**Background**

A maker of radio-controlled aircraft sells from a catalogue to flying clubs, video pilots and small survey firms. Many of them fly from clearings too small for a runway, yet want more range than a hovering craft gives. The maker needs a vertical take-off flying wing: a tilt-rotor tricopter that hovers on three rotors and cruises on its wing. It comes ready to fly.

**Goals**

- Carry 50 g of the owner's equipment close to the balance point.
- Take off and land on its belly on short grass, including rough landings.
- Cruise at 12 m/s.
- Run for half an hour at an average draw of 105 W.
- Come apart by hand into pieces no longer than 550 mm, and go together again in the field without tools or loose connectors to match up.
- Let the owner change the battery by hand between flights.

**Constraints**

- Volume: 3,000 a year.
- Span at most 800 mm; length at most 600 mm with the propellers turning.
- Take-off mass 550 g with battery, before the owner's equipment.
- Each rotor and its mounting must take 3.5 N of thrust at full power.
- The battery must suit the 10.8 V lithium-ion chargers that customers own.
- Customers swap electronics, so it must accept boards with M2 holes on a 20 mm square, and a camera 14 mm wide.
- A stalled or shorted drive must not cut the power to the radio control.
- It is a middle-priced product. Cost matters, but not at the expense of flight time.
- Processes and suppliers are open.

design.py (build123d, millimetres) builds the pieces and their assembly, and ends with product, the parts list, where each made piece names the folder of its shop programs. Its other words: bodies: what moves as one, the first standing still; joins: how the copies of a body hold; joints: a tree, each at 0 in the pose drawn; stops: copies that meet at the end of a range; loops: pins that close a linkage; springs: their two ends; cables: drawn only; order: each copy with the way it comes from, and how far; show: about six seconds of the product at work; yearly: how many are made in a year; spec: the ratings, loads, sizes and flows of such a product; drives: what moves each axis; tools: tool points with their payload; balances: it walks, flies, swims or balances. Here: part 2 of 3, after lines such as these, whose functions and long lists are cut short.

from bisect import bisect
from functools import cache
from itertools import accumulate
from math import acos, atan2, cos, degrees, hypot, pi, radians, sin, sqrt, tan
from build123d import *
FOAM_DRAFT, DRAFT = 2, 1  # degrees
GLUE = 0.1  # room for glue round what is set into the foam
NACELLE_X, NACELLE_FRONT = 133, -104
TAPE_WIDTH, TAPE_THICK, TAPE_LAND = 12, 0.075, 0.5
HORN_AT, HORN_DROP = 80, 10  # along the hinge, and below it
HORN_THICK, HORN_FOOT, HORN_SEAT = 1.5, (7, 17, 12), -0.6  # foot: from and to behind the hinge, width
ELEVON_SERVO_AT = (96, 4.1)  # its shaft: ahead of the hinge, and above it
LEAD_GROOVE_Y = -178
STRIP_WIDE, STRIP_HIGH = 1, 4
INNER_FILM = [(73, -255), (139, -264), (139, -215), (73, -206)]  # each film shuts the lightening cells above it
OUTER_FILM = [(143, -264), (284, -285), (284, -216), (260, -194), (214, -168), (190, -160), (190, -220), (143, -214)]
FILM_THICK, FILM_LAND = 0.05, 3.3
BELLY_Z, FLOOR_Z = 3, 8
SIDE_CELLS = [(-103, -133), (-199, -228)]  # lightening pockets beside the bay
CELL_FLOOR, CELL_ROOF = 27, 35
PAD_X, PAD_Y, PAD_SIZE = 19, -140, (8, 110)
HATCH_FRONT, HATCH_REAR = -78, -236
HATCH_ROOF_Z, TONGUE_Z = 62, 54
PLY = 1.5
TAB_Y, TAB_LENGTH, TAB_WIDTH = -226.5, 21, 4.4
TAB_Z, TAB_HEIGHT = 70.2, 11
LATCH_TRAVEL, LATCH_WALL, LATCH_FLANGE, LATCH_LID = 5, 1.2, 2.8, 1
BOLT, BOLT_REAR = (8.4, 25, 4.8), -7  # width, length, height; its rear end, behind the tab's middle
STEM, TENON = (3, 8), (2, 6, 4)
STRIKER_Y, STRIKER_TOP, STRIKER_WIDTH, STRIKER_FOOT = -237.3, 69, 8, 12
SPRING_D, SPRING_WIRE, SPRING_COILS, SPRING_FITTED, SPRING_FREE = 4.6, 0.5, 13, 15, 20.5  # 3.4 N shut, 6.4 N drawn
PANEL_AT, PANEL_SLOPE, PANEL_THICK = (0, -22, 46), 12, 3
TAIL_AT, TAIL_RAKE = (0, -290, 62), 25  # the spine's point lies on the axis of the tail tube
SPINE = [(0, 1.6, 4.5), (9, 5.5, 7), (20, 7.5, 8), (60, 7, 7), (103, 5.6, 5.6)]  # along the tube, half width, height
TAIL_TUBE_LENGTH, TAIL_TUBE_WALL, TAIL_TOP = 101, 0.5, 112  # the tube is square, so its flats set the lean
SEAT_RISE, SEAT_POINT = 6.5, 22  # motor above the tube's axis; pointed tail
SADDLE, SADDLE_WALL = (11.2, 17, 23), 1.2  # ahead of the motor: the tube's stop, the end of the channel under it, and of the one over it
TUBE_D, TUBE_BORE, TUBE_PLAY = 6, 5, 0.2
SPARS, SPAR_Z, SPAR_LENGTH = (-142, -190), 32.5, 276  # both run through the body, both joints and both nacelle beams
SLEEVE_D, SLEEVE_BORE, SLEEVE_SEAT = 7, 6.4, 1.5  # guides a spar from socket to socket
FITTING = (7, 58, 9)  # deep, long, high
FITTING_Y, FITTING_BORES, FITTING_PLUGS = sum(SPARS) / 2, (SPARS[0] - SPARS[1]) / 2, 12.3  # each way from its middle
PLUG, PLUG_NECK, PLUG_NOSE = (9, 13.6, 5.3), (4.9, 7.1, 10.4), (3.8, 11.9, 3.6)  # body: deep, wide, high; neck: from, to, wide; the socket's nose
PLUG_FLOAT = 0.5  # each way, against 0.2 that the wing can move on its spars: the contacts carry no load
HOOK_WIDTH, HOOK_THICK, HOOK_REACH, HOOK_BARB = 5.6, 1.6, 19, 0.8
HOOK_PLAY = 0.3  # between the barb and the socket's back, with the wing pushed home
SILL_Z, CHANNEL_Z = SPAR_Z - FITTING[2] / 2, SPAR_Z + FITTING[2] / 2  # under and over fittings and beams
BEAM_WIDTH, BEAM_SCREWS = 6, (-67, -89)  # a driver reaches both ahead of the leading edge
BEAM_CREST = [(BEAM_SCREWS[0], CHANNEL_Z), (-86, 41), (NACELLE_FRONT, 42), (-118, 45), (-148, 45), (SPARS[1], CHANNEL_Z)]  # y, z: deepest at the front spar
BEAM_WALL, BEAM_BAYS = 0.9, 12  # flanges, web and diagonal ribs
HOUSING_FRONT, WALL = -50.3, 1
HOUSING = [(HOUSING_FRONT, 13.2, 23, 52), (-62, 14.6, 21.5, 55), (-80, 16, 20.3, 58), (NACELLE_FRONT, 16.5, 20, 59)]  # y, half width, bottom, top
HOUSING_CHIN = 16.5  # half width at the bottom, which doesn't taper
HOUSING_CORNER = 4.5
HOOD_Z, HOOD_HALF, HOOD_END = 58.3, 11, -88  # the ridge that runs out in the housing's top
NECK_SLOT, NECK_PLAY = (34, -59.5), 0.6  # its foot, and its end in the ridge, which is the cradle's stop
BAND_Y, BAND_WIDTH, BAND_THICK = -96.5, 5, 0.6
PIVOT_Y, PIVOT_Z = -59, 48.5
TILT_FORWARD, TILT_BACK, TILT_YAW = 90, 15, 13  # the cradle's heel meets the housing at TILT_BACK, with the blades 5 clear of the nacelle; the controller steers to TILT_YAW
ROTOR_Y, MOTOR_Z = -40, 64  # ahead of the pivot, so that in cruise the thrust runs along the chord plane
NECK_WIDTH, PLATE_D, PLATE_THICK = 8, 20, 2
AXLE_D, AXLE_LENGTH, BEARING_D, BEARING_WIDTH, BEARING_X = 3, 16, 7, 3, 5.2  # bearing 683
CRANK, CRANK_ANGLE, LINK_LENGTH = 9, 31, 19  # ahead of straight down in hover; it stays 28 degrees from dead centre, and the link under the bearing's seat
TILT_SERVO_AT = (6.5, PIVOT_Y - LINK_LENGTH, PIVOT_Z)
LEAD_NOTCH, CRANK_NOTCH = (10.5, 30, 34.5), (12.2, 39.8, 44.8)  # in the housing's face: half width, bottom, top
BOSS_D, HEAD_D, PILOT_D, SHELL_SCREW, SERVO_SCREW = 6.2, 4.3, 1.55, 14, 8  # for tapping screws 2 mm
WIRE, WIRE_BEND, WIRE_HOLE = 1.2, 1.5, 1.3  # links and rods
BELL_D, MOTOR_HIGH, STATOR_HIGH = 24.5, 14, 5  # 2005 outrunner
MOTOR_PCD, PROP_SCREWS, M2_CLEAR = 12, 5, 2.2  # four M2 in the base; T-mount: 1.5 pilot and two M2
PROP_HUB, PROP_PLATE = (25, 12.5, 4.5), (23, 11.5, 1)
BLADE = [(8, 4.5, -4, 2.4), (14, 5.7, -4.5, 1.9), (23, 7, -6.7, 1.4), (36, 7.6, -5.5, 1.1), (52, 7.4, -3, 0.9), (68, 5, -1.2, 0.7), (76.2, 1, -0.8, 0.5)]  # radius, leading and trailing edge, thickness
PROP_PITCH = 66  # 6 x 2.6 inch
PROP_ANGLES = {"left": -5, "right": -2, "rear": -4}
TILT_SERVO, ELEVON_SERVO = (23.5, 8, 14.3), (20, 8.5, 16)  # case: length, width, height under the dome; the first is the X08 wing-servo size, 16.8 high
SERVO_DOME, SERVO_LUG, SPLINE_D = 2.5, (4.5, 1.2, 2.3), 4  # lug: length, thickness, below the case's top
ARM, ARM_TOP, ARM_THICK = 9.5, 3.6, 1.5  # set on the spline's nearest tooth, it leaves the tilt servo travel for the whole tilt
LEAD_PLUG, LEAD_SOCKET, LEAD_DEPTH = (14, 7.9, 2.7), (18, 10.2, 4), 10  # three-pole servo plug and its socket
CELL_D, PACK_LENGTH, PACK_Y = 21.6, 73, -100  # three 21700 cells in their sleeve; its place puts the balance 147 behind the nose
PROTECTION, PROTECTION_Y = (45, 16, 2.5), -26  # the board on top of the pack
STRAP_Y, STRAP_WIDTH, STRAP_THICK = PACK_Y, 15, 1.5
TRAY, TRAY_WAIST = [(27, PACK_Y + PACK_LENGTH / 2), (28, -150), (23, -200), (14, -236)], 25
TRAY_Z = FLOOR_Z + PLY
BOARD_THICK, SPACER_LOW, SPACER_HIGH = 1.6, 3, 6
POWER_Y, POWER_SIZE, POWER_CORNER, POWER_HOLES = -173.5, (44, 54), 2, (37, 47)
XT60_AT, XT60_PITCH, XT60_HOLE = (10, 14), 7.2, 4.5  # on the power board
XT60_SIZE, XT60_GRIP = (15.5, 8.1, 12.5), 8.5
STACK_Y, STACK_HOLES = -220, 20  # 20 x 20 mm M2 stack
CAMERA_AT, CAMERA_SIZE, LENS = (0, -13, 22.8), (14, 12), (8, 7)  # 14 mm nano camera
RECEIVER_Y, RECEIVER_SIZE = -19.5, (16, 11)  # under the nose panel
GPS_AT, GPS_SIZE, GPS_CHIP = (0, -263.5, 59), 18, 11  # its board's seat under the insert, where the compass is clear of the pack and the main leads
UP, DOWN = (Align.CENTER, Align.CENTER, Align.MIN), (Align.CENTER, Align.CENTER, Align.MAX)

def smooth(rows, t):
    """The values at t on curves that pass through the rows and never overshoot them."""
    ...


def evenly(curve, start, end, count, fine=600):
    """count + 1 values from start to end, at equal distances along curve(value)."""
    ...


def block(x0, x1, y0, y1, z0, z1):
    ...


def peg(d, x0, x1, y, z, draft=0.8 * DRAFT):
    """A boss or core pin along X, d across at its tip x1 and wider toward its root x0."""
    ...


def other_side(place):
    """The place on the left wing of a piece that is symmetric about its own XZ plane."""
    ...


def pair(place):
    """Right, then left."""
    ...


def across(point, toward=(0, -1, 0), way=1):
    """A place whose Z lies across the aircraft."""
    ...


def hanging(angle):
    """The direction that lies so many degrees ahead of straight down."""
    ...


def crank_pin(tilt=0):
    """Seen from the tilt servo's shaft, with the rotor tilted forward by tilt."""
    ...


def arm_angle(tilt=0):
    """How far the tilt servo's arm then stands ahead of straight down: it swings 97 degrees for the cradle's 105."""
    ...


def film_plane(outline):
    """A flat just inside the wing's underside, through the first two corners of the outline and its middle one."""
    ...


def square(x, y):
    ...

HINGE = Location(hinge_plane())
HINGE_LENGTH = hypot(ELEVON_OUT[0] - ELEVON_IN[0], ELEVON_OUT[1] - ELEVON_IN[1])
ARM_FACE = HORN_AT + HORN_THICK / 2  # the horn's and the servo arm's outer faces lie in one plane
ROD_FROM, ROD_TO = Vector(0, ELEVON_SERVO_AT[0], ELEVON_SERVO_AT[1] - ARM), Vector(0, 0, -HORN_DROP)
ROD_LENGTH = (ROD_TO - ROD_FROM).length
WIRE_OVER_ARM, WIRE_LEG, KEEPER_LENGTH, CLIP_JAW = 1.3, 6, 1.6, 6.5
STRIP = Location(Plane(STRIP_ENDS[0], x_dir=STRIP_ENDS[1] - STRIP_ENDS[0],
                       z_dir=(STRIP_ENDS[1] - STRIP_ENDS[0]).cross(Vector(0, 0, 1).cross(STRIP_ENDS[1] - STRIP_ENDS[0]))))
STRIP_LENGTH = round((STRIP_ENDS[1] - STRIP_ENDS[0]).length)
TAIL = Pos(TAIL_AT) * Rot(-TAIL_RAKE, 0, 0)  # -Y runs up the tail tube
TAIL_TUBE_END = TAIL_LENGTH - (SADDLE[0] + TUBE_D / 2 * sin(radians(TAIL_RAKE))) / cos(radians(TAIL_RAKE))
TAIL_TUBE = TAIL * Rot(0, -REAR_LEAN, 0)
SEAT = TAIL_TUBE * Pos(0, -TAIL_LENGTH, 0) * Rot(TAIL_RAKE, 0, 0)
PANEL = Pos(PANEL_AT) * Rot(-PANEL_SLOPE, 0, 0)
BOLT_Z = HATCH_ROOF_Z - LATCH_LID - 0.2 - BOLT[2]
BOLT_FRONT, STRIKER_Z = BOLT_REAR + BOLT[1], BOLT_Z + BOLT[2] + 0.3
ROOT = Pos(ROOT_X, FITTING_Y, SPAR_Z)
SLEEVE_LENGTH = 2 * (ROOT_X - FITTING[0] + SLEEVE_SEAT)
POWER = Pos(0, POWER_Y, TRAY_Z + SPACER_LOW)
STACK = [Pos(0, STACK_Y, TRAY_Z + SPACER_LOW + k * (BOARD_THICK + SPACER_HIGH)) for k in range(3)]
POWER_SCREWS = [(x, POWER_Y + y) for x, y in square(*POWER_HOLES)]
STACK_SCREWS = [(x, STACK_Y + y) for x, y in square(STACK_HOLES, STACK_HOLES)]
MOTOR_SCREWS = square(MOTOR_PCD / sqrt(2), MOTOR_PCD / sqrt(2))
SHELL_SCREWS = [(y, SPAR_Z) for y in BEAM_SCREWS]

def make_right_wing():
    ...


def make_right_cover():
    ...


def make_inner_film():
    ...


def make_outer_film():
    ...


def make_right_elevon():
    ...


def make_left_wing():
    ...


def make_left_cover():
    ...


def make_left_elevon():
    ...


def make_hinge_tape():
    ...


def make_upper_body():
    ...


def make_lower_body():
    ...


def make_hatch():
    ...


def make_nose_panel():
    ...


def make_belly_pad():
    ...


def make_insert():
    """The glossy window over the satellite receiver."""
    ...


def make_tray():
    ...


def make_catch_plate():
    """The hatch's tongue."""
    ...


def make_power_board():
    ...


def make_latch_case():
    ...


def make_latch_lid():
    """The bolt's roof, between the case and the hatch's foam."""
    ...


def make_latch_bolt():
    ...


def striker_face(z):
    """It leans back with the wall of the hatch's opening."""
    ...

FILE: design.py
def make_striker():
    """Its blade lines the foam from the crown down, and its foot keeps the bolt."""
    top, foot = STRIKER_TOP, STRIKER_Z + LATCH_WALL
    with BuildPart() as striker:
        with BuildSketch(Plane.YZ):
            Polygon((STRIKER_Y, STRIKER_Z), (striker_face(top - 1), top - 1), (striker_face(top) - 0.6, top), (striker_face(top) - LATCH_WALL, top),
                    (striker_face(foot) - LATCH_WALL, foot), (STRIKER_Y - STRIKER_FOOT, foot), (STRIKER_Y - STRIKER_FOOT, STRIKER_Z), align=None)
        extrude(amount=STRIKER_WIDTH / 2, both=True, taper=DRAFT / 2)
    return striker.part


def striker_seat():
    with BuildPart() as seat:
        for z, grow in ((STRIKER_Z, GLUE), (STRIKER_TOP + 3, 0.5)):
            with BuildSketch(Plane((0, striker_face(z), z))):
                Rectangle(STRIKER_WIDTH + 2 * grow, 2 * (LATCH_WALL + GLUE))
        loft(ruled=True)
    return seat.part


def make_latch_tab():
    with BuildPart() as tab:
        for z, length, width in ((0, TAB_LENGTH, TAB_WIDTH), (TAB_HEIGHT / 2, TAB_LENGTH - 4, TAB_WIDTH - 0.6), (TAB_HEIGHT, 8, TAB_WIDTH - 1.6)):
            with BuildSketch(Plane((0, (length - TAB_LENGTH) / 2 + z / 12, z))):
                SlotOverall(length, width, rotation=90)
        loft()
        with BuildSketch():  # takes the bolt's tenon
            Rectangle(TENON[0] + GLUE, TENON[1] + GLUE)
        extrude(amount=TENON[2], taper=DRAFT, mode=Mode.SUBTRACT)
    return tab.part


def make_latch_spring():
    with BuildPart() as spring:
        with BuildSketch():
            Circle(SPRING_D / 2)
            Circle(SPRING_D / 2 - SPRING_WIRE, mode=Mode.SUBTRACT)
        extrude(amount=SPRING_FITTED)
    return spring.part


# ================================================================ Tail
def spine_body(wall):
    with BuildPart() as body:
        for s in (0, 4, 9, 14, 20, 30, 45, 60, 75, 90, SPINE[-1][0]):
            half, high = smooth(SPINE, s)
            if wall and s < 4:
                continue
            with BuildSketch(Plane((0, -s - (s == SPINE[-1][0]) * wall, 0), x_dir=(1, 0, 0), z_dir=(0, -1, 0))):
                Ellipse(half - wall, high - wall)
        loft(ruled=wall > 0)
    return body.part


@cache
def make_tail_spine():
    """The glossy cover over the tail tube."""
    with BuildPart() as spine:
        add(spine_body(0))
        add(spine_body(WALL + 0.2), mode=Mode.SUBTRACT)
        add(block(-10, 10, 5, -120, -10, GLUE), mode=Mode.SUBTRACT)
    return spine.part


def up_tube(s):
    """Square to the tail tube, s ahead of the seat's origin; Z points forward and down."""
    way = Vector(0, cos(radians(TAIL_RAKE)), -sin(radians(TAIL_RAKE)))
    return Plane(way * s, x_dir=(1, 0, 0), z_dir=way)


def motor_holes():
    with BuildSketch() as holes:
        Circle(2.7)  # room for the shaft's clip
        with Locations(*MOTOR_SCREWS):
            Circle(M2_CLEAR / 2)
    return holes.sketch


def tube_room(half, start, end, open_toward):
    """A length of the square tube's room, cut upright at both ends and opened out upward (1) or downward (-1) with draft; 0 leaves it square."""
    way = open_toward or 1
    reach, lean = (30, (30 + half) * tan(radians(0.7 * DRAFT))) if open_toward else (half, 0)
    with BuildPart() as room:
        with BuildSketch(up_tube(0)):  # its Y points down
            Polygon((half, half * way), (half + lean, -reach * way), (-half - lean, -reach * way), (-half, half * way), align=None)
        extrude(amount=40, both=True)
        add(block(-10, 10, start, end, -30, 20), mode=Mode.INTERSECT)
    return room.part


def over_cap(half, depth):
    """The room between the seat's cheeks, over the upper channel and higher than depth above the tube's axis."""
    _, step, end = SADDLE
    return tube_room(half, step, end + 1, 1) - Solid.extrude(Face(Wire.make_rect(20, 2 * depth, up_tube(0))), up_tube(0).z_dir * 40)


SEAT_CHEEK = [(SADDLE[0] - 4, SEAT_RISE), (SADDLE[0], SEAT_RISE), (SADDLE[2], -5)]  # its upper edge


@cache
def make_motor_seat():
    """Origin: where the rear rotor's axis meets the tube's. Two cheeks join the platform to two channels, which bear the thrust on the tube's flats."""
    (stop, step, end), bore, slope = SADDLE, TUBE_D / 2 + GLUE / 2, tan(radians(TAIL_RAKE))
    with BuildPart() as seat:
        with BuildSketch(Plane.YZ):
            Polygon(*SEAT_CHEEK, (end, -end * slope), (step, -step * slope), (step, -15), (stop - SADDLE_WALL, -15), (stop - SADDLE_WALL, -2),
                    (stop - 4, SEAT_RISE - PLATE_THICK), align=None)
        extrude(amount=6, both=True)
        add(tube_room(bore + SADDLE_WALL, 0, end, 1), mode=Mode.INTERSECT)
        add(tube_room(bore, stop, step, 1), mode=Mode.SUBTRACT)
        add(tube_room(bore, step, end + 1, -1), mode=Mode.SUBTRACT)
        add(over_cap(bore, bore + SADDLE_WALL), mode=Mode.SUBTRACT)
        with BuildSketch(Plane((0, stop, -7))):  # the leads leave over the stop
            Rectangle(2 * bore - 1, 2 * SADDLE_WALL)
        extrude(amount=14, taper=-DRAFT, mode=Mode.SUBTRACT)
        with BuildSketch(Plane((0, stop - SADDLE_WALL - 3, SEAT_RISE - PLATE_THICK))):
            Rectangle(2 * bore - 1, 6)
        extrude(amount=-7, taper=-DRAFT, mode=Mode.SUBTRACT)
        with BuildSketch(Plane.XY.offset(SEAT_RISE - PLATE_THICK)):  # platform with its pointed tail
            Circle(PLATE_D / 2)
            Polygon((6, -7), (0.8, -SEAT_POINT), (-0.8, -SEAT_POINT), (-6, -7), align=None)
            add(motor_holes(), mode=Mode.SUBTRACT)
        extrude(amount=PLATE_THICK)
    return seat.part


# ================================================================ Wing joint; the origin lies on the root face, +X is outboard
def root_block(way, play):
    """The frame that both halves of the joint share, with bores for the spars. Each plug slides with its leads into a slot, from below in the wing
    and from above in the body, where two ribs enter its neck; play is its room all round."""
    (deep, long, high), (_, wide, thick), (neck_from, _, neck) = FITTING, PLUG, PLUG_NECK
    face = Plane((0, 0, 0), x_dir=(0, 1, 0), z_dir=(way, 0, 0))  # its Y points up in the wing, down in the body
    with BuildPart() as frame:
        with BuildSketch(face):
            RectangleRounded(long, high, 2)
        extrude(amount=deep, taper=DRAFT / 2)
        for width, depth in ((wide, neck_from + GLUE), (neck, deep + 0.1)):
            with BuildSketch(face), Locations((0, thick / 2 + play + 0.05)), GridLocations(2 * FITTING_PLUGS, 1, 2, 1):
                Rectangle(width + 2 * play + 0.1, high, align=(Align.CENTER, Align.MAX))
            extrude(amount=depth, taper=DRAFT / 2, mode=Mode.SUBTRACT)
        for y in (FITTING_BORES, -FITTING_BORES):
            add(peg(TUBE_D + TUBE_PLAY, 0, way * deep, y, 0), mode=Mode.SUBTRACT)
            add(Solid.make_cone(TUBE_D / 2 + 0.7, TUBE_D / 2, 0.7, Plane((0, y, 0), z_dir=(way, 0, 0))), mode=Mode.SUBTRACT)  # lead-in
    return frame.part


HOOK_Z = -FITTING[2] / 2 + 1.4  # underside of the hook's arm


@cache
def make_root_fitting():
    deep, high, back = FITTING[0], FITTING[2], 1.3
    catch = -deep - HOOK_PLAY
    with BuildPart() as hook:  # its barb has a ramp of 18 degrees and a square back, and a finger lifts its end
        with BuildSketch(Plane.XZ):
            Polygon((deep - back, HOOK_Z + 0.2), (deep - back / 2, HOOK_Z + 0.2), (deep - back / 2, HOOK_Z + HOOK_THICK + 0.3), (-HOOK_REACH, HOOK_Z + HOOK_THICK),
                    (-HOOK_REACH, HOOK_Z + 0.3), (catch - 3.6, HOOK_Z + 0.1), (catch - 0.8, HOOK_Z - HOOK_BARB), (catch, HOOK_Z - HOOK_BARB), (catch, HOOK_Z), align=None)
        extrude(amount=HOOK_WIDTH / 2, both=True)
        with BuildSketch():  # draft on its sides
            Polygon((deep, -HOOK_WIDTH / 2), (deep, HOOK_WIDTH / 2), (-HOOK_REACH, HOOK_WIDTH / 2 - 0.3), (-HOOK_REACH, 0.3 - HOOK_WIDTH / 2), align=None)
        extrude(amount=high, both=True, mode=Mode.INTERSECT)
    with BuildPart() as fitting:
        add(root_block(1, PLUG_FLOAT))
        add(block(-1, deep - back, -HOOK_WIDTH / 2 - 1, HOOK_WIDTH / 2 + 1, -high, high / 2 - 1.4), mode=Mode.SUBTRACT)
        add(block(0, deep + 1, -HOOK_WIDTH / 2 - 1, HOOK_WIDTH / 2 + 1, -high, HOOK_Z + 0.2), mode=Mode.SUBTRACT)  # window for the steel under the barb
        add(hook.part)
    return fitting.part


@cache
def make_root_socket():
    deep, high = FITTING[0], FITTING[2]
    floor, roof = HOOK_Z - 0.02, high / 2 - 1.4
    with BuildPart() as socket:
        add(root_block(-1, 0))
        for y in (FITTING_BORES, -FITTING_BORES):  # the sleeve's seat, and a lead-in from it to the bore
            add(peg(SLEEVE_D + GLUE, -deep, SLEEVE_SEAT - deep, y, 0), mode=Mode.SUBTRACT)
            add(Solid.make_cone(SLEEVE_D / 2 - GLUE, TUBE_D / 2, 0.8, Plane((SLEEVE_SEAT - deep, y, 0), z_dir=(1, 0, 0))), mode=Mode.SUBTRACT)
        with BuildSketch(Plane((0, 0, (floor + roof) / 2), x_dir=(0, 1, 0), z_dir=(-1, 0, 0))):  # the hook catches behind this window's floor
            Rectangle(HOOK_WIDTH + 1.5, roof - floor + 0.12)
        extrude(amount=deep + 0.1, taper=DRAFT / 2, mode=Mode.SUBTRACT)
    return socket.part


@cache
def make_nacelle_beam():
    """Both spars pass through it, so they take the rotor's moment as a pair of forces; its diagonal ribs stiffen it in twist."""
    high, bore, crest = FITTING[2], TUBE_D + TUBE_PLAY, [(y, z - SPAR_Z) for y, z in BEAM_CREST]
    (front, _), (rear, _) = crest[0], crest[-1]
    knots = [front + (rear - front) * k / BEAM_BAYS for k in range(BEAM_BAYS + 1)]
    zigzag = [Vector(y, smooth(crest, y)[0] if k % 2 else -high / 2) for k, y in enumerate(knots)]
    with BuildSketch() as outline:
        Polygon(*crest, (rear, -high / 2), (front, -high / 2), align=None)
        with Locations((front, 0), (rear, 0)):
            Circle(high / 2)
    with BuildSketch() as bays:
        add(offset(outline.sketch, -BEAM_WALL, mode=Mode.PRIVATE))
        for a, b in zip(zigzag, zigzag[1:]):
            SlotCenterPoint((a + b) / 2, b, BEAM_WALL, mode=Mode.SUBTRACT)
        with Locations(*((y, 0) for y in SPARS)):
            Circle(high / 2 + 0.2, mode=Mode.SUBTRACT)
        with Locations(*((y, 0) for y in BEAM_SCREWS)):
            Circle(BOSS_D / 2, mode=Mode.SUBTRACT)
    pockets = [offset(core, 0.6) for bay in bays.faces() if bay.area > 12 and (core := offset(bay, -0.6))]
    with BuildPart() as beam:
        extrude(Plane.YZ * outline.sketch, BEAM_WIDTH / 2, both=True, taper=DRAFT / 2)
        for way in (1, -1):
            extrude([Plane.YZ.offset(way * BEAM_WIDTH / 2) * pocket.face() for pocket in pockets], (BEAM_WIDTH - BEAM_WALL) / 2, dir=(-way, 0, 0), taper=DRAFT, mode=Mode.SUBTRACT)
        with BuildSketch(Plane.YZ):
            with Locations(*((y, 0) for y in SPARS)):
                Circle(bore / 2)
            with Locations(*((y, 0) for y in BEAM_SCREWS)):
                Circle(M2_CLEAR / 2)
        extrude(amount=BEAM_WIDTH, both=True, mode=Mode.SUBTRACT)
        for y in SPARS:  # lead-ins
            for way in (1, -1):
                add(Solid.make_cone(bore / 2 + 0.6, bore / 2 - 0.1, 0.7, Plane((way * (BEAM_WIDTH / 2 + 0.05), y, 0), z_dir=(-way, 0, 0))), mode=Mode.SUBTRACT)
    return beam.part


# ================================================================ Tilt unit, the same on both wings
def housing_outline(y, inset):
    """The whole section at y; top and bottom fall away from the parting."""
    half, low, high = smooth(HOUSING, y)
    half, chin, low, high, fall = half - inset, HOUSING_CHIN - inset, low + inset, high - inset, half * tan(radians(2 * DRAFT))
    with BuildSketch() as outline:
        Polygon((0, low), (chin, low + fall), (half, high - fall), (0, high), (-half, high - fall), (-chin, low + fall), align=None)
        fillet([v for v in outline.vertices() if abs(v.X) > 1], HOUSING_CORNER - inset)
    return Plane.XZ.offset(-y) * outline.sketch


@cache
def housing_body(inset):
    """The housing's skin, or with an inset the room inside it, open at the rear."""
    front, rear = HOUSING_FRONT - 1.2 * inset, NACELLE_FRONT - (inset > 0)
    with BuildPart() as body:
        loft([housing_outline(front + (rear - front) * k / 5, inset) for k in range(6)])
        with BuildSketch(Plane.XZ.offset(-front)) as ridge:
            crest, foot = HOOD_Z + 2.6 - 1.55 * inset, HOUSING[0][3] - 2.2
            reach = (crest - foot) * HOOD_HALF / (HOOD_Z + 2.6 - foot)
            Polygon((0, crest), (-reach, foot), (-reach + 3, foot - 4), (reach - 3, foot - 4), (reach, foot), align=None)
            fillet(ridge.vertices().sort_by(Axis.Y)[-1], 6 - inset)
        extrude(amount=front - HOOD_END)
        for y, facing in ((front - 0.01, 1), (rear + 0.01, -1)):  # both ends fall back from the parting
            for way in (1, -1):
                split(bisect_by=Plane((0, y, 0), z_dir=(way * tan(radians(0.8 * DRAFT)), facing, 0)), keep=Keep.BOTTOM)
    return body.part


def web(x, y0, y1, z0, z1, way):
    """A rib inside the housing, from x out to the wall toward way * X."""
    with BuildPart() as rib:
        with BuildSketch(Plane.YZ.offset(x)), Locations(((y0 + y1) / 2, (z0 + z1) / 2)):
            Rectangle(y1 - y0, z1 - z0)
        extrude(amount=way * 18, taper=-0.6 * DRAFT)
        add(housing_body(WALL / 2), mode=Mode.INTERSECT)
    return rib.part


def face_notches(way):
    """For the motor's leads, well under the linkage; and on the linkage's side for the crank."""
    return [LEAD_NOTCH, CRANK_NOTCH] if way > 0 else [LEAD_NOTCH]


def housing_shell(way):
    """The half of the housing toward way * X, with its bearing seat; motor leads and the cradle's neck leave through its face."""
    outside = way * (HOUSING[-1][1] + 1)
    with BuildPart() as shell:
        add(housing_body(0))
        add(housing_body(WALL), mode=Mode.SUBTRACT)
        add(block(0, -outside, 0, -110, 0, 70), mode=Mode.SUBTRACT)
        add(block(-1 * way, way * (NECK_WIDTH / 2 + NECK_PLAY), -45, NECK_SLOT[1], NECK_SLOT[0], 70), mode=Mode.SUBTRACT)
        for half, low, high in face_notches(way):
            with BuildSketch(Plane.YZ), Locations((HOUSING_FRONT, (low + high) / 2)):
                Rectangle(5, high - low)
            extrude(amount=way * half, taper=DRAFT, mode=Mode.SUBTRACT)
        # Bearing seat: the outer ring is glued in against its shoulder, and comes off the axle with the shell
        add(peg(BEARING_D + 2 * WALL + 0.2, shell_wall(way), way * BEARING_X, PIVOT_Y, PIVOT_Z) & housing_body(WALL / 2))
        add(peg(BEARING_D + 0.1, way * BEARING_X, way * (BEARING_X + BEARING_WIDTH), PIVOT_Y, PIVOT_Z, 0), mode=Mode.SUBTRACT)
        add(Solid.make_cone(BEARING_D / 2 + 0.35, BEARING_D / 2, 0.35, Plane((way * BEARING_X, PIVOT_Y, PIVOT_Z), z_dir=(way, 0, 0))), mode=Mode.SUBTRACT)
        add(peg(BEARING_D - 1.2, way * BEARING_X, way * 11.5, PIVOT_Y, PIVOT_Z), mode=Mode.SUBTRACT)
        for y in BEAM_SCREWS:  # webs lead the rotor's thrust from the floor into the beam's bosses, and keep the motor's leads under the beam
            add(web(way * (BEAM_WIDTH / 2 + 0.5), y - WALL / 2, y + WALL / 2, HOUSING[-1][2] - 2, SPAR_Z + 4, way))
    return shell.part


def shell_wall(way):
    """An x just outside the side wall, from where bosses are drawn."""
    return way * (HOUSING_CHIN + 1)


def servo_lugs():
    """Where the tilt servo's screws stand: x of the lugs' underside, and their two y."""
    x, y, _ = TILT_SERVO_AT
    middle = y + TILT_SERVO[1] / 2 - TILT_SERVO[0] / 2
    return x - SERVO_DOME - SERVO_LUG[2] - SERVO_LUG[1], [middle + way * (TILT_SERVO[0] + 5) / 2 for way in (1, -1)]


@cache
def make_screw_shell():
    """The +X shell, with the sunk heads of two screws."""
    with BuildPart() as shell:
        add(housing_shell(1))
        for y, z in SHELL_SCREWS:
            add(peg(BOSS_D, shell_wall(1), BEAM_WIDTH / 2, y, z) & housing_body(WALL / 2))
            add(peg(HEAD_D, shell_wall(1), BEAM_WIDTH / 2 + 1.2, y, z), mode=Mode.SUBTRACT)
            add(peg(M2_CLEAR, BEAM_WIDTH, 0, y, z, 0), mode=Mode.SUBTRACT)
    return shell.part


@cache
def make_servo_shell():
    """The -X shell, which carries the servo and takes the screws; three ribs line the other shell up."""
    (lug_x, lug_ys), lug_z = servo_lugs(), TILT_SERVO_AT[2]
    with BuildPart() as shell:
        add(housing_shell(-1))
        for y, z in SHELL_SCREWS:
            add(peg(4.2, shell_wall(-1), -BEAM_WIDTH / 2, y, z) & housing_body(WALL / 2))
            add(peg(PILOT_D, -BEAM_WIDTH / 2, BEAM_WIDTH / 2 + 1.2 - SHELL_SCREW - 1, y, z), mode=Mode.SUBTRACT)
        # The servo's posts, webbed to the roof and to the bearing seat against the link's pull
        add(web(-BEARING_X - 0.5, max(lug_ys), PIVOT_Y - BEARING_D / 2 - 0.6, lug_z - WALL / 2, lug_z + WALL / 2, -1))
        for y in lug_ys:
            add(web(lug_x - 1.5, y - WALL / 2, y + WALL / 2, lug_z, HOOD_Z + 3, -1))
            add(peg(4.2, shell_wall(-1), lug_x, y, lug_z) & housing_body(WALL / 2))
            add(peg(PILOT_D, lug_x, lug_x + SERVO_LUG[1] - SERVO_SCREW - 1, y, lug_z), mode=Mode.SUBTRACT)
        for y, row, down in ((-92, 2, 1), (-97, 1, -1), (-73, 1, -1)):
            face = smooth(HOUSING, y)[row] - down * WALL
            with BuildPart(mode=Mode.PRIVATE) as rib:
                for x, width, deep in ((shell_wall(-1), 3.4, 1.9), (1.5, 3, 1.45)):
                    with BuildSketch(Plane.YZ.offset(x)), Locations((y, face + down * (0.4 - deep) / 2)):
                        Rectangle(width, deep + 0.4)
                loft()
                add(housing_body(WALL / 2), mode=Mode.INTERSECT)
                add(block(-0.1, 2, y - 3, y + 3, face - down * 0.3, face + down), mode=Mode.SUBTRACT)
            add(rib.part)
    return shell.part


@cache
def make_cradle():
    """Origin on the tilt axis. The crank, lies inside the housing."""
    ahead, top, hub = ROTOR_Y - PIVOT_Y, MOTOR_Z - PIVOT_Z, AXLE_D / 2 + 1.7
    rim, pin, eye = ahead - PLATE_D / 2, hanging(CRANK_ANGLE) * CRANK, 1.6
    reach = TILT_SERVO_AT[0] + ARM_TOP
    heel = [Vector(NECK_SLOT[1] - PIVOT_Y, z).rotate(Axis.Z, -TILT_BACK) for z in (1, HOOD_Z + 1.5 - PIVOT_Z)]  # tilted back, it stands against the end of the slot
    with BuildPart() as cradle:
        with BuildSketch(Plane.YZ):
            Circle(hub)
            Polygon(*heel, (rim - 2, top - 0.2), (rim + 2.4, top - 0.2), (rim + 2.4, top - PLATE_THICK + 0.2), (3.2, -3.4), align=None)
            SlotCenterPoint((pin.Y / 2, pin.Z / 2), (pin.Y, pin.Z), 2 * eye + 0.6)
        extrude(amount=NECK_WIDTH / 2, both=True, taper=DRAFT)
        for way in (1, -1):  # the neck is cored from both sides
            with BuildSketch(Plane.YZ.offset(way * NECK_WIDTH / 2)):
                SlotCenterPoint((5.3, 7.8), (3.9, 4.6), 3.2)
            extrude(amount=-way * (NECK_WIDTH - PLATE_THICK) / 2, taper=DRAFT, mode=Mode.SUBTRACT)
        with BuildSketch(Plane((0, ahead, top - PLATE_THICK))):
            Circle(PLATE_D / 2)
            add(motor_holes(), mode=Mode.SUBTRACT)
        extrude(amount=PLATE_THICK)
        for way in (1, -1):  # shoulders, which touch only the bearings' inner rings
            add(Solid.make_cone(hub - 0.2, AXLE_D / 2 + 0.65, BEARING_X - 0.2 - NECK_WIDTH / 2, Plane((way * NECK_WIDTH / 2, 0, 0), z_dir=(way, 0, 0))))
        add(peg(2 * eye, 0, reach, pin.Y, pin.Z))
        add(peg(WIRE_HOLE, reach, reach - WIRE_LEG, pin.Y, pin.Z, 0), mode=Mode.SUBTRACT)
        add(peg(AXLE_D + GLUE, -BEARING_X, BEARING_X, 0, 0, 0), mode=Mode.SUBTRACT)  # the axle is glued in; the crank, not the axle, carries the torque
    return cradle.part


def make_band():
    with BuildPart() as band:
        for inset, past, mode in ((-BAND_THICK, 0, Mode.ADD), (0, 0.5, Mode.SUBTRACT)):
            loft([housing_outline(BAND_Y + way * (BAND_WIDTH / 2 + past), inset) for way in (1, -1)], mode=mode)
    return band.part


def staple(length):
    """A wire with both ends bent the same way; they are the pins of its two joints."""
    with BuildPart() as wire:
        with BuildLine(Plane.XZ):
            FilletPolyline((0, -WIRE_LEG), (0, 0), (length, 0), (length, -WIRE_LEG), radius=WIRE_BEND)
        with BuildSketch(Plane.XY.offset(-WIRE_LEG)):
            Circle(WIRE / 2)
        sweep()
    return wire.part


def make_tilt_link():
    return staple(LINK_LENGTH)


def make_elevon_rod():
    return staple(ROD_LENGTH)


def make_horn():
    """Origin on the hinge line, X forward."""
    near, far, width = HORN_FOOT
    with BuildPart() as horn:
        with BuildSketch(Plane.XZ):
            Polygon((-near, HORN_SEAT), (-far, HORN_SEAT), (-far, HORN_SEAT - 1.2), (-near, HORN_SEAT - 1.2), align=None)
        extrude(amount=width / 2, both=True, taper=DRAFT / 2)
        with BuildSketch(Plane.XZ):
            Polygon((-near - 0.5, HORN_SEAT - 1), (1 - far, HORN_SEAT - 1), (-1.4, -HORN_DROP - 1.6), (1.4, -HORN_DROP + 1.6), align=None)
            with Locations((0, -HORN_DROP)):
                Circle(2.2)
                Circle(WIRE_HOLE / 2, mode=Mode.SUBTRACT)
        extrude(amount=HORN_THICK / 2, both=True)
    return horn.part


def make_propeller_plate():
    with BuildPart() as plate:
        with BuildSketch():
            SlotOverall(*PROP_PLATE[:2])
            with GridLocations(PROP_SCREWS, 1, 2, 1):
                Circle(M2_CLEAR / 2, mode=Mode.SUBTRACT)
            with GridLocations(15, 1, 2, 1):
                Circle(1.5, mode=Mode.SUBTRACT)
        extrude(amount=PROP_PLATE[2])
    return plate.part


# ================================================================ Bought: outrunner 2005, its base on z = 0, leads toward -Y
BASE_THICK, BELL_FROM, BELL_TOP, SHAFT_D, BEARING_TUBE, STATOR_Z = 2.5, 3.2, 1.6, 3, 7, 4.6
TUBE_TOP = STATOR_Z + STATOR_HIGH + 0.8


def make_motor_base():
    with BuildPart() as base:
        with BuildSketch():
            Circle(9)
            with Locations((0, -9)):
                RectangleRounded(5, 5, 1)
            with Locations(*MOTOR_SCREWS):
                Circle(1, mode=Mode.SUBTRACT)
        extrude(amount=BASE_THICK)
        Cylinder(BEARING_TUBE / 2, TUBE_TOP, align=UP)  # holds the two ball bearings
        Cylinder(SHAFT_D / 2 + 0.025, TUBE_TOP, align=UP, mode=Mode.SUBTRACT)
        Cylinder(2.6, 1.2, align=UP, mode=Mode.SUBTRACT)
    return base.part


def make_motor_stator():
    with BuildPart() as stator:
        with BuildSketch(Plane.XY.offset(STATOR_Z)):  # twelve laminated teeth, 20 x 5
            Circle(10)
            Circle(9.2, mode=Mode.SUBTRACT)
            with PolarLocations(9.6, 12, start_angle=15):
                Rectangle(2, 1.2, mode=Mode.SUBTRACT)
            with PolarLocations(6.9, 12):
                Rectangle(5, 1.2)
            Circle(5)
            Circle(BEARING_TUBE / 2, mode=Mode.SUBTRACT)
        extrude(amount=STATOR_HIGH)
        with BuildSketch(Plane.YZ.offset(5.4), mode=Mode.PRIVATE) as turn, Locations((0, STATOR_Z + STATOR_HIGH / 2)):
            SlotOverall(STATOR_HIGH + 2.4, 2.6, rotation=90)
        coil = extrude(turn.sketch, 3.6, mode=Mode.PRIVATE)
        with PolarLocations(0, 12):
            add(coil)
    return stator.part


def make_motor_bell():
    rim = BELL_D / 2
    with BuildPart() as bell:
        with BuildSketch(Plane.XZ):
            Polygon((0, 0.4), (2.3, 0.4), (2.3, 1.15), (SHAFT_D / 2, 1.15), (SHAFT_D / 2, TUBE_TOP + 0.05), (3, TUBE_TOP + 0.05), (4.6, TUBE_TOP + 0.8), (4.6, MOTOR_HIGH - BELL_TOP),
                    (rim - 0.8, MOTOR_HIGH - BELL_TOP - 0.8), (rim - 0.8, BELL_FROM), (rim, BELL_FROM), (rim, MOTOR_HIGH - 2), (rim - 1.2, MOTOR_HIGH - 0.8),
                    (5, MOTOR_HIGH), (0.75, MOTOR_HIGH), (0.75, MOTOR_HIGH + 3.5), (0, MOTOR_HIGH + 3.5), align=None)
        revolve(axis=Axis.Z)
        with BuildSketch(Plane.XY.offset(MOTOR_HIGH - 3)) as windows:  # six windows between the spokes
            Circle(rim - 2)
            Circle(5.2, mode=Mode.SUBTRACT)
            with PolarLocations(8, 6):
                Rectangle(8, 2, mode=Mode.SUBTRACT)
            fillet(windows.vertices(), 1)
        extrude(amount=4, mode=Mode.SUBTRACT)
        with BuildSketch(Plane.XY.offset(STATOR_Z - 0.2)), PolarLocations(rim - 1.35, 14):  # magnets
            Rectangle(1.3, 3.6)
        extrude(amount=STATOR_HIGH + 0.4)
        with BuildSketch(Plane.XY.offset(MOTOR_HIGH)), GridLocations(PROP_SCREWS, 1, 2, 1):
            Circle(1)
        extrude(amount=-4, mode=Mode.SUBTRACT)
    return bell.part


def propeller(hand):
    """hand 1 turns anticlockwise, seen from above."""
    length, width, high = PROP_HUB
    sections = []
    for r in evenly(lambda r: (r, *smooth(BLADE, r)), BLADE[0][0], BLADE[-1][0], 12):
        lead, trail, thick = smooth(BLADE, r)
        slope = min(PROP_PITCH / (2 * pi * r), (r - 4) / 40)
        faces = [[(r, hand * (y := lead + (trail - lead) * s), high / 2 + slope * y + thick * rise) for s, rise in zip((0, 0.08, 0.35, 0.7, 1), rises)]
                 for rises in ((0.08, 0.5, 0.75, 0.5, 0.08), (-0.08, -0.3, -0.25, -0.15, -0.08))]
        top, bottom = (Edge.make_spline(points, parameters=[0, 0.15, 0.4, 0.7, 1]) for points in faces)
        sections.append(Wire([top, Edge.make_line(top @ 1, bottom @ 1), bottom, Edge.make_line(bottom @ 0, top @ 0)]))
    blade = Solid.make_loft(sections)
    with BuildPart() as prop:
        with BuildSketch():
            SlotOverall(length, width)
        extrude(amount=high)
        with PolarLocations(0, 2):
            add(blade)
        with BuildSketch():
            Circle(0.77)
            with GridLocations(PROP_SCREWS, 1, 2, 1):
                Circle(M2_CLEAR / 2)
        extrude(amount=high, mode=Mode.SUBTRACT)
    return prop.part


def make_clockwise_propeller():
    return propeller(-1)


def make_anticlockwise_propeller():
    return propeller(1)


# ================================================================ Bought: servos; the shaft stands on z = 0, the case runs toward +X
def servo_case(size):
    length, width, height = size
    middle, (lug, lug_thick, lug_down) = (length - width) / 2, SERVO_LUG
    with BuildPart() as case:
        with BuildSketch(Plane((middle, 0, -SERVO_DOME))):
            RectangleRounded(length, width, 0.6)
        extrude(amount=-height)
        with BuildSketch(Plane.XY.offset(-SERVO_DOME)):  # over the output gear and the one before it
            Circle(width / 2 - 0.3)
            with Locations((width / 2, 0)):
                Circle(2.6)
        extrude(amount=SERVO_DOME)
        with BuildSketch(Plane((middle, 0, -SERVO_DOME - lug_down))):
            RectangleRounded(length + 2 * lug, width - 0.6, 1)
            with GridLocations(length + 5, 1, 2, 1):
                Circle(M2_CLEAR / 2, mode=Mode.SUBTRACT)
        extrude(amount=-lug_thick)
        Cylinder(SPLINE_D / 2 + 0.025, 6, align=DOWN, mode=Mode.SUBTRACT)
        with Locations((0, 0, -0.95)):
            Cylinder(3.3, 1.3, align=DOWN, mode=Mode.SUBTRACT)
    return case.part


def make_tilt_servo():
    return servo_case(TILT_SERVO)


def make_elevon_servo():
    return servo_case(ELEVON_SERVO)

def spline():
    """The servo shaft's 20 teeth."""
    with BuildSketch() as teeth:
        Polygon(*(((r := SPLINE_D / 2 - 0.25 * (k % 2)) * cos(k * pi / 20), r * sin(k * pi / 20)) for k in range(40)), align=None)
    return teeth.sketch


@cache
def make_servo_shaft():
    with BuildPart() as shaft:
        Cylinder(SPLINE_D / 2, 5.9, align=DOWN)
        with Locations((0, 0, -1)):
            Cylinder(3.2, 1.2, align=DOWN)  # output gear
        extrude(spline(), ARM_TOP - 0.8)
        with Locations((0, 0, ARM_TOP)):
            Cylinder(0.8, 5.5, align=DOWN, mode=Mode.SUBTRACT)
    return shaft.part


def make_servo_arm():
    with BuildPart() as arm:
        with Locations((0, 0, ARM_TOP)):
            Cylinder(3.2, ARM_TOP - 0.3, align=DOWN)
        with BuildSketch(Plane.XY.offset(ARM_TOP)):
            Polygon((0, -2.6), (ARM, -1.7), (ARM, 1.7), (0, 2.6), align=None)
            with Locations((ARM, 0)):
                Circle(1.7)
                Circle(WIRE_HOLE / 2, mode=Mode.SUBTRACT)
        extrude(amount=-ARM_THICK)
        extrude(spline(), ARM_TOP - 0.8, mode=Mode.SUBTRACT)
        Cylinder(0.9, ARM_TOP, align=UP, mode=Mode.SUBTRACT)
    return arm.part


# ================================================================ Bought: tubes, fasteners and bearings
def tube(outside, inside, length, edge=0):
    with BuildPart() as part:
        Cylinder(outside / 2, length, align=UP)
        if edge:
            chamfer(part.edges().filter_by(GeomType.CIRCLE), edge)
        if inside:
            Cylinder(inside / 2, length, align=UP, mode=Mode.SUBTRACT)
    return part.part


def make_spar():
    return tube(TUBE_D, TUBE_BORE, SPAR_LENGTH, 0.3)


def make_spar_sleeve():
    return tube(SLEEVE_D, SLEEVE_BORE, SLEEVE_LENGTH)


def make_tail_tube():
    with BuildPart() as part:
        with BuildSketch():
            RectangleRounded(TUBE_D, TUBE_D, 0.5)
            Rectangle(TUBE_D - 2 * TAIL_TUBE_WALL, TUBE_D - 2 * TAIL_TUBE_WALL, mode=Mode.SUBTRACT)
        extrude(amount=TAIL_TUBE_LENGTH)
    return part.part


def make_carbon_strip():
    with BuildPart() as strip:
        Box(STRIP_LENGTH, STRIP_WIDE, STRIP_HIGH, align=(Align.MIN, Align.CENTER, Align.MIN))
    return strip.part


def make_axle():
    return tube(AXLE_D, 0, AXLE_LENGTH, 0.3)


def make_inner_ring():
    return tube(4.3, AXLE_D, BEARING_WIDTH)


def make_outer_ring():
    return tube(BEARING_D, 4.4, BEARING_WIDTH)


def make_rod_keeper():
    return tube(3, WIRE - 0.08, KEEPER_LENGTH)


def make_rod_clip():
    """A snap keeper. Its eye goes over the rod's leg behind the arm; swung round, its jaw shuts on the rod ahead of the arm, so the leg can't be drawn out."""
    back = -WIRE_OVER_ARM - ARM_THICK - 0.2
    with BuildPart() as clip:
        with BuildSketch(Plane.XY.offset(back)):
            SlotCenterPoint((CLIP_JAW / 2, 0), (0, 0), 3.2)
            Circle(WIRE_HOLE / 2, mode=Mode.SUBTRACT)
        extrude(amount=-1)
        with BuildSketch(Plane.YZ.offset(CLIP_JAW - 1)):
            with Locations((0, back - 1)):
                Rectangle(3.2, 2.5 - back, align=(Align.CENTER, Align.MIN))
            Circle(WIRE / 2 - 0.02, mode=Mode.SUBTRACT)
            Polygon((0, -0.45), (0.8, -0.45), (1.6, -0.8), (1.6, 0.8), (0.8, 0.45), (0, 0.45), align=None, mode=Mode.SUBTRACT)
        extrude(amount=2.6)
    return clip.part


def make_low_spacer():
    return tube(4, M2_CLEAR, SPACER_LOW)


def make_high_spacer():
    return tube(4, M2_CLEAR, SPACER_HIGH)


def screw(d, length, head, high, socket=False, point=0.24):
    with BuildPart() as part:
        with BuildSketch(Plane.XZ):
            crown = (head / 2 - 0.15, high) if socket else (0.3 * head, high)
            Polygon((0, -length), (max(d / 2 - point, 0.2), -length), (d / 2, point - length), (d / 2, 0), (head / 2, 0),
                    (head / 2, high - 0.2 if socket else 0.5 * high), crown, (0, high), align=None)
        revolve(axis=Axis.Z)
        with BuildSketch(Plane.XY.offset(high)):
            if socket:
                RegularPolygon(0.75, 6, major_radius=False)
            else:
                Rectangle(d, 0.45)
                Rectangle(0.45, d)
        extrude(amount=-0.55 * high, mode=Mode.SUBTRACT)
    return part.part


def make_motor_screw():
    return screw(2, 4, 4, 1.6)


def make_propeller_screw():
    return screw(2, 8, 3.8, 2, socket=True)


def make_arm_screw():
    return screw(1.6, 4, 3.2, 1.3)


def make_shell_screw():
    return screw(2, SHELL_SCREW, 3.8, 1.66, point=1.6)


def make_servo_screw():
    return screw(2, SERVO_SCREW, 3.8, 1.66, point=1.6)


def make_board_screw():
    return screw(2, 10, 4, 1.6)


def make_stack_screw():
    return screw(2, 25, 4, 1.6)


def make_nut():
    with BuildPart() as nut:
        with BuildSketch():
            RegularPolygon(2, 6, major_radius=False)
            Circle(1, mode=Mode.SUBTRACT)
        extrude(amount=1.6)
    return nut.part


# ================================================================ Bought: electrics
def wing_plug(pins, pin_d, male):
    """Half of a blind-mate plug: its face at x = 0, its leads behind it. The male half lies toward +X; its shroud finds the socket's nose before the contacts meet."""
    way, (deep, wide, high), (neck_from, neck_to, neck), (nose, nose_wide, nose_high) = 1 if male else -1, PLUG, PLUG_NECK, PLUG_NOSE
    with BuildPart() as plug:
        with BuildSketch(Plane.YZ):
            Rectangle(wide, high)
        extrude(amount=way * deep)
        for side in (1, -1):
            add(block(way * neck_from, way * neck_to, side * neck / 2, side * wide, -high, high), mode=Mode.SUBTRACT)
        with BuildSketch(Plane.YZ) as keyed:
            Rectangle(nose_wide + 0.1 * male, nose_high + 0.1 * male)
            chamfer(keyed.vertices().group_by(Axis.Y)[-1], 0.8)
        extrude(amount=nose + 0.2 * male, mode=Mode.SUBTRACT if male else Mode.ADD)
        if male:
            chamfer(plug.faces().sort_by(Axis.X)[0].inner_wires()[0].edges(), 0.4)
        else:
            chamfer(plug.faces().sort_by(Axis.X)[-1].edges(), 0.6)
        with BuildSketch(Plane.YZ.offset(nose + 0.2)), Locations(*((y, 0) for y in pins)):
            Circle(pin_d / 2 - 0.01 * (not male))  # the socket's contacts are sprung
        extrude(amount=-nose + 0.6 * male, mode=Mode.ADD if male else Mode.SUBTRACT)
    return plug.part


PHASE_PINS, SERVO_PINS = [k * 3.5 for k in (-1, 0, 1)], [k * 2.54 for k in (-1.5, -0.5, 0.5, 1.5)]  # three phases; tilt signal, ground, 5 V, elevon signal


def make_motor_plug():
    return wing_plug(PHASE_PINS, 2, True)


def make_motor_socket():
    return wing_plug(PHASE_PINS, 2, False)


def make_servo_plug():
    return wing_plug(SERVO_PINS, 0.7, True)


def make_servo_socket():
    return wing_plug(SERVO_PINS, 0.7, False)


def lead_plug_section(grow):
    with BuildSketch() as outline:
        Rectangle(LEAD_PLUG[1] + 2 * grow, LEAD_PLUG[2] + 2 * grow)
        chamfer(outline.vertices().group_by(Axis.Y)[-1], 0.6)
    return Plane.YZ * outline.sketch


def make_lead_plug():
    """On each servo's own lead; the socket's mouth lies at x = 0."""
    with BuildPart() as plug:
        extrude(Pos(-LEAD_DEPTH, 0, 0) * lead_plug_section(0.02), LEAD_PLUG[0])
    return plug.part


def make_lead_socket():
    with BuildPart() as socket:
        Box(*LEAD_SOCKET, align=(Align.MAX, Align.CENTER, Align.CENTER))
        extrude(lead_plug_section(0), -LEAD_DEPTH, mode=Mode.SUBTRACT)
    return socket.part


def xt60(grow):
    with BuildSketch() as outline:
        Rectangle(XT60_SIZE[0] + 2 * grow, XT60_SIZE[1] + 2 * grow)
        chamfer(outline.vertices().group_by(Axis.X)[0], 2.4)
    return outline.sketch


def make_battery_socket():
    with BuildPart() as socket:
        extrude(xt60(0), XT60_SIZE[2])
        extrude(Pos(0, 0, XT60_SIZE[2]) * xt60(-0.8), -7.7, mode=Mode.SUBTRACT)
        with BuildSketch(), GridLocations(XT60_PITCH, 1, 2, 1):
            Circle(XT60_HOLE / 2 - 0.15)
        extrude(amount=-BOARD_THICK - 1)
    return socket.part


def make_battery_plug():
    with BuildPart() as plug:
        extrude(xt60(0), XT60_GRIP)
        extrude(xt60(-0.78), -7.5)
    return plug.part


def pack_section(grow):
    with BuildSketch() as section, Locations((0, CELL_D / 2)):
        SlotOverall(3 * CELL_D + 2 * grow, CELL_D + 2 * grow)
    return section.sketch


def make_battery():
    with BuildPart() as pack:
        with BuildSketch(Plane.XZ), Locations((0, CELL_D / 2)):
            with GridLocations(CELL_D, 1, 3, 1):
                Circle(CELL_D / 2)
            Rectangle(2 * CELL_D, CELL_D - 6)
        extrude(amount=PACK_LENGTH / 2, both=True)
        with Locations((0, PROTECTION_Y, CELL_D - 3)):
            Box(*PROTECTION[:2], PROTECTION[2] + 3, align=UP)
    return pack.part


def make_strap():
    """It goes round the pack and under the tray; z = 0 is the tray's top."""
    with BuildPart() as strap:
        with BuildSketch(Plane.XZ) as inside:
            add(pack_section(0))
            Rectangle(2 * TRAY_WAIST, PLY, align=(Align.CENTER, Align.MAX))
            make_hull()
        extrude(offset(inside.sketch, STRAP_THICK, mode=Mode.PRIVATE) - inside.sketch, STRAP_WIDTH / 2, both=True)
    return strap.part


def stack_board(size, parts):
    """A bought board for the 20 x 20 stack, with its larger parts: x, y, width, length, height."""
    with BuildPart() as board:
        with BuildSketch():
            RectangleRounded(*size, 2)
            with Locations(*square(STACK_HOLES, STACK_HOLES)):
                Circle(M2_CLEAR / 2, mode=Mode.SUBTRACT)
        extrude(amount=BOARD_THICK)
        for x, y, width, length, high in parts:
            with Locations((x, y, BOARD_THICK)):
                Box(width, length, high, align=UP)
    return board.part


def make_speed_controller():
    fets = [(x, y, 3.2, 3.2, 1) for x in (-9.5, -5.5, 5.5, 9.5) for y in (-4.4, 0, 4.4)]
    pads = [*((x, y, 2.4, 2, 0.4) for x in (-14.5, 14.5) for y in (-7.5, -4.5, -1.5, 1.5, 4.5, 7.5)), *((x, 13.5, 4, 4, 0.4) for x in (-4, 4))]
    return stack_board((32, 32), [*fets, *pads, (0, -13, 10, 4.4, 2.9)])


def make_flight_controller():
    sockets = [(12.6, 0, 4.4, 10, 2.9), (-12.6, 0, 4.4, 10, 2.9), (0, 12.6, 12, 4.4, 2.9), (0, -12.6, 12, 4.4, 2.9)]
    return stack_board((30, 30), [*sockets, (0, 2, 10, 10, 1.4), (-4, -7, 3, 2.5, 0.9), (3, -7, 2, 2.5, 0.9)])


def make_video_transmitter():
    return stack_board((27, 27), [(0, 0, 15, 15, 2), (0, 11, 8, 4.4, 2.9), (0, -11.5, 3, 3, 2), (0, -27, 1.6, 30, 1.6)])  # the last is its aerial


def make_camera():
    side, deep = CAMERA_SIZE
    with BuildPart() as camera:
        with BuildSketch(Plane.XZ):
            RectangleRounded(side, side, 1.5)
        extrude(amount=deep)
        with BuildSketch(Plane.XZ):
            Circle(LENS[0] / 2)
        extrude(amount=-LENS[1])
        chamfer(camera.edges().sort_by(Axis.Y)[-1], 0.8)
    return camera.part


def make_satellite_receiver():
    with BuildPart() as gps:
        Box(GPS_SIZE, GPS_SIZE, 1, align=UP)
        with Locations((0, 0, 1)):
            Box(GPS_SIZE - 3, GPS_SIZE - 3, 4, align=UP)  # ceramic patch
        Box(GPS_CHIP, GPS_CHIP, 1.6, align=DOWN)
    return gps.part


def make_radio_receiver():
    with BuildPart() as receiver:
        Box(*RECEIVER_SIZE, 1.2, align=UP)
        with Locations((-3, 0, 1.2)):
            Box(5, 5, 1, align=UP)
        with Locations((4, 0, 1.2)):
            Box(3.5, 3.5, 3, align=UP)  # ceramic aerial
    return receiver.part


# ================================================================ Assembly; of each pair the right one comes first
UNITS = [Pos(way * NACELLE_X, 0, 0) for way in (1, -1)]
PIVOTS = [unit * Pos(0, PIVOT_Y, PIVOT_Z) for unit in UNITS]
MOTORS = [*(unit * Pos(0, ROTOR_Y, MOTOR_Z) * Rot(0, 0, turn) for unit, turn in zip(UNITS, (-90, 90))), SEAT * Pos(0, 0, SEAT_RISE)]  # leads inboard; at the tail, aft
BELLS = [*(unit * Pos(0, ROTOR_Y, MOTOR_Z) * Rot(0, 0, PROP_ANGLES[side]) for unit, side in zip(UNITS, ("right", "left"))), MOTORS[2] * Rot(0, 0, PROP_ANGLES["rear"])]
PROPS = [bell * Pos(0, 0, MOTOR_HIGH) for bell in BELLS]
TILT_SERVOS = [unit * across(TILT_SERVO_AT) for unit in UNITS]
TILT_ARMS = [unit * across(TILT_SERVO_AT, hanging(arm_angle())) for unit in UNITS]
ARM_PIN = hanging(arm_angle()) * ARM
LINKS = [unit * across(Vector(TILT_SERVO_AT) + ARM_PIN + Vector(ARM_TOP + WIRE_OVER_ARM, 0, 0), crank_pin() - ARM_PIN) for unit in UNITS]
BEARINGS = [pivot * across((way * BEARING_X, 0, 0), way=way) for pivot in PIVOTS for way in (1, -1)]
ELEVON_SERVOS = pair(HINGE * across((ARM_FACE - ARM_TOP, *ELEVON_SERVO_AT)))
ELEVON_ARMS = pair(HINGE * across((ARM_FACE - ARM_TOP, *ELEVON_SERVO_AT), (0, 0, -1)))
RODS = pair(HINGE * across(ROD_FROM + Vector(ARM_FACE + WIRE_OVER_ARM, 0, 0), ROD_TO - ROD_FROM))
BEHIND_ARM = Pos(0, 0, -WIRE_OVER_ARM - ARM_THICK - 0.2 - KEEPER_LENGTH)
ARMS = TILT_ARMS + ELEVON_ARMS
CLIPS = [rod * end for rod in RODS for end in (Location(), Pos(ROD_LENGTH, 0, 0) * Rot(0, 0, 180))]
TAIL_PLUG = Pos(36, SIDE_CELLS[1][0] - 9, CELL_FLOOR + PLUG[2] / 2) * Rot(0, 0, 180)  # the rear motor's, under the hatch's rim
MOTOR_PLUGS, SERVO_PLUGS = [*pair(ROOT * Pos(0, FITTING_PLUGS, 0)), TAIL_PLUG], pair(ROOT * Pos(0, -FITTING_PLUGS, 0))
LEAD_PLUGS = [place for y in (FITTING_Y, LEAD_GROOVE_Y + 0.5) for place in pair(Pos(106, y, CHANNEL_Z - 0.5 - LEAD_SOCKET[2] / 2))]  # tilt servos, then elevon servos
LATCH = Pos(0, TAB_Y, BOLT_Z)
XT60 = POWER * Pos(*XT60_AT, BOARD_THICK)
ON_TRAY = Pos(0, 0, TRAY_Z)


def films(outline):
    """Right, then left: the same piece, turned over."""
    right = Location(film_plane(outline))
    return [right * Pos(0, 0, -FILM_THICK), other_side(right) * Rot(180, 0, 0)]


if __name__ == "__main__":
    lug_x, lug_ys = servo_lugs()
    assembly = Compound(children=[
        Location() * make_lower_body(),  # Lower body-1
        Location() * make_upper_body(),  # Upper body-1
        Location() * make_hatch(),  # Hatch-1
        Location() * make_right_wing(),  # Right wing-1
        Location() * make_left_wing(),  # Left wing-1
        Location() * make_right_cover(),  # Right cover-1
        Location() * make_left_cover(),  # Left cover-1
        Location() * make_right_elevon(),  # Right elevon-1
        Location() * make_left_elevon(),  # Left elevon-1
        PANEL * Pos(0, 0, -PANEL_THICK) * make_nose_panel(),  # Nose panel-1
        Location() * make_insert(),  # Insert-1
        *[Pos(way * PAD_X, PAD_Y, 0) * Rot(0, 0, 90) * make_belly_pad() for way in (1, -1)],  # Belly pad
        Pos(0, 0, FLOOR_Z) * make_tray(),  # Tray-1
        Pos(0, HATCH_FRONT, TONGUE_Z - PLY) * make_catch_plate(),  # Catch plate-1
        Location() * make_striker(),  # Striker-1
        LATCH * make_latch_case(),  # Latch case-1
        Pos(0, TAB_Y, HATCH_ROOF_Z - LATCH_LID) * make_latch_lid(),  # Latch lid-1
        LATCH * make_latch_bolt(),  # Latch bolt-1
        Pos(0, TAB_Y, TAB_Z) * make_latch_tab(),  # Latch tab-1
        LATCH * Pos(0, BOLT_FRONT, BOLT[2] / 2) * Rot(-90, 0, 0) * make_latch_spring(),  # Latch spring-1
        TAIL_TUBE * Pos(0, -TAIL_TUBE_END, 0) * Rot(-90, 0, 0) * make_tail_tube(),  # Tail tube-1
        TAIL * make_tail_spine(),  # Tail spine-1
        SEAT * make_motor_seat(),  # Motor seat-1
        *[across((-SPAR_LENGTH / 2, y, SPAR_Z)) * make_spar() for y in SPARS],  # Spar
        *[across((-SLEEVE_LENGTH / 2, y, SPAR_Z)) * make_spar_sleeve() for y in SPARS],  # Spar sleeve
        *[place * make_root_socket() for place in pair(ROOT)],  # Root socket
        *[place * make_root_fitting() for place in pair(ROOT)],  # Root fitting
        *[place * make_motor_socket() for place in MOTOR_PLUGS],  # Motor socket
        *[place * make_motor_plug() for place in MOTOR_PLUGS],  # Motor plug
        *[place * make_servo_socket() for place in SERVO_PLUGS],  # Servo socket
        *[place * make_servo_plug() for place in SERVO_PLUGS],  # Servo plug
        *[place * make_lead_socket() for place in LEAD_PLUGS],  # Lead socket
        *[place * make_lead_plug() for place in LEAD_PLUGS],  # Lead plug
        *[unit * Pos(0, 0, SPAR_Z) * make_nacelle_beam() for unit in UNITS],  # Nacelle beam
        *[place * make_carbon_strip() for place in pair(STRIP)],  # Carbon strip
        *[place * make_inner_film() for place in films(INNER_FILM)],  # Inner film
        *[place * make_outer_film() for place in films(OUTER_FILM)],  # Outer film
        *[place * make_hinge_tape() for place in pair(HINGE * Pos(HINGE_LENGTH / 2, 0, -TAPE_THICK))],  # Hinge tape
        *[place * make_horn() for place in pair(HINGE * Pos(HORN_AT, 0, 0) * Rot(0, 0, 90))],  # Horn
        *[place * make_elevon_rod() for place in RODS],  # Elevon rod
        *[place * make_rod_clip() for place in CLIPS],  # Rod clip
        *[link * BEHIND_ARM * make_rod_keeper() for link in LINKS],  # Rod keeper
        *[place * make_elevon_servo() for place in ELEVON_SERVOS],  # Elevon servo
        *[place * make_servo_shaft() for place in ELEVON_ARMS],  # Elevon servo shaft
        *[place * make_tilt_servo() for place in TILT_SERVOS],  # Tilt servo
        *[place * make_servo_shaft() for place in TILT_ARMS],  # Tilt servo shaft
        *[place * make_servo_arm() for place in ARMS],  # Servo arm
        *[place * Pos(0, 0, ARM_TOP) * make_arm_screw() for place in ARMS],  # Arm screw
        *[unit * across((lug_x + SERVO_LUG[1], y, TILT_SERVO_AT[2])) * make_servo_screw() for unit in UNITS for y in lug_ys],  # Servo screw
        *[unit * make_servo_shell() for unit in UNITS],  # Servo shell
        *[unit * make_screw_shell() for unit in UNITS],  # Screw shell
        *[unit * across((BEAM_WIDTH / 2 + 1.2, y, z)) * make_shell_screw() for unit in UNITS for y, z in SHELL_SCREWS],  # Shell screw
        *[unit * make_band() for unit in UNITS],  # Band
        *[place * make_cradle() for place in PIVOTS],  # Cradle
        *[place * across((-AXLE_LENGTH / 2, 0, 0)) * make_axle() for place in PIVOTS],  # Axle
        *[place * make_inner_ring() for place in BEARINGS],  # Inner ring
        *[place * make_outer_ring() for place in BEARINGS],  # Outer ring
        *[place * make_tilt_link() for place in LINKS],  # Tilt link
        *[place * make_motor_base() for place in MOTORS],  # Motor base
        *[place * make_motor_stator() for place in MOTORS],  # Motor stator
        *[place * make_motor_bell() for place in BELLS],  # Motor bell
        *[place * Pos(x, y, -PLATE_THICK) * Rot(180, 0, 0) * make_motor_screw() for place in MOTORS for x, y in MOTOR_SCREWS],  # Motor screw
        PROPS[0] * make_anticlockwise_propeller(),  # Anticlockwise propeller-1
        *[place * make_clockwise_propeller() for place in PROPS[1:]],  # Clockwise propeller
        *[place * Pos(0, 0, PROP_HUB[2]) * make_propeller_plate() for place in PROPS],  # Propeller plate
        *[place * Pos(way * PROP_SCREWS / 2, 0, PROP_HUB[2] + PROP_PLATE[2]) * make_propeller_screw() for place in PROPS for way in (1, -1)],  # Propeller screw
        POWER * make_power_board(),  # Power board-1
        XT60 * make_battery_socket(),  # Battery socket-1
        XT60 * Pos(0, 0, XT60_SIZE[2]) * make_battery_plug(),  # Battery plug-1
        STACK[0] * make_speed_controller(),  # Speed controller-1
        STACK[1] * make_flight_controller(),  # Flight controller-1
        STACK[2] * make_video_transmitter(),  # Video transmitter-1
        *[Pos(x, y, FLOOR_Z) * Rot(180, 0, 0) * make_board_screw() for x, y in POWER_SCREWS],  # Board screw
        *[Pos(x, y, FLOOR_Z) * Rot(180, 0, 0) * make_stack_screw() for x, y in STACK_SCREWS],  # Stack screw
        *[ON_TRAY * Pos(x, y, 0) * make_low_spacer() for x, y in POWER_SCREWS + STACK_SCREWS],  # Low spacer
        *[level * Pos(x, y, BOARD_THICK) * make_high_spacer() for level in STACK[:2] for x, y in square(STACK_HOLES, STACK_HOLES)],  # High spacer
        *[POWER * Pos(x, y, BOARD_THICK) * make_nut() for x, y in square(*POWER_HOLES)],  # Nut
        *[STACK[2] * Pos(x, y, BOARD_THICK) * make_nut() for x, y in square(STACK_HOLES, STACK_HOLES)],  # Nut
        ON_TRAY * Pos(0, PACK_Y, 0) * make_battery(),  # Battery-1
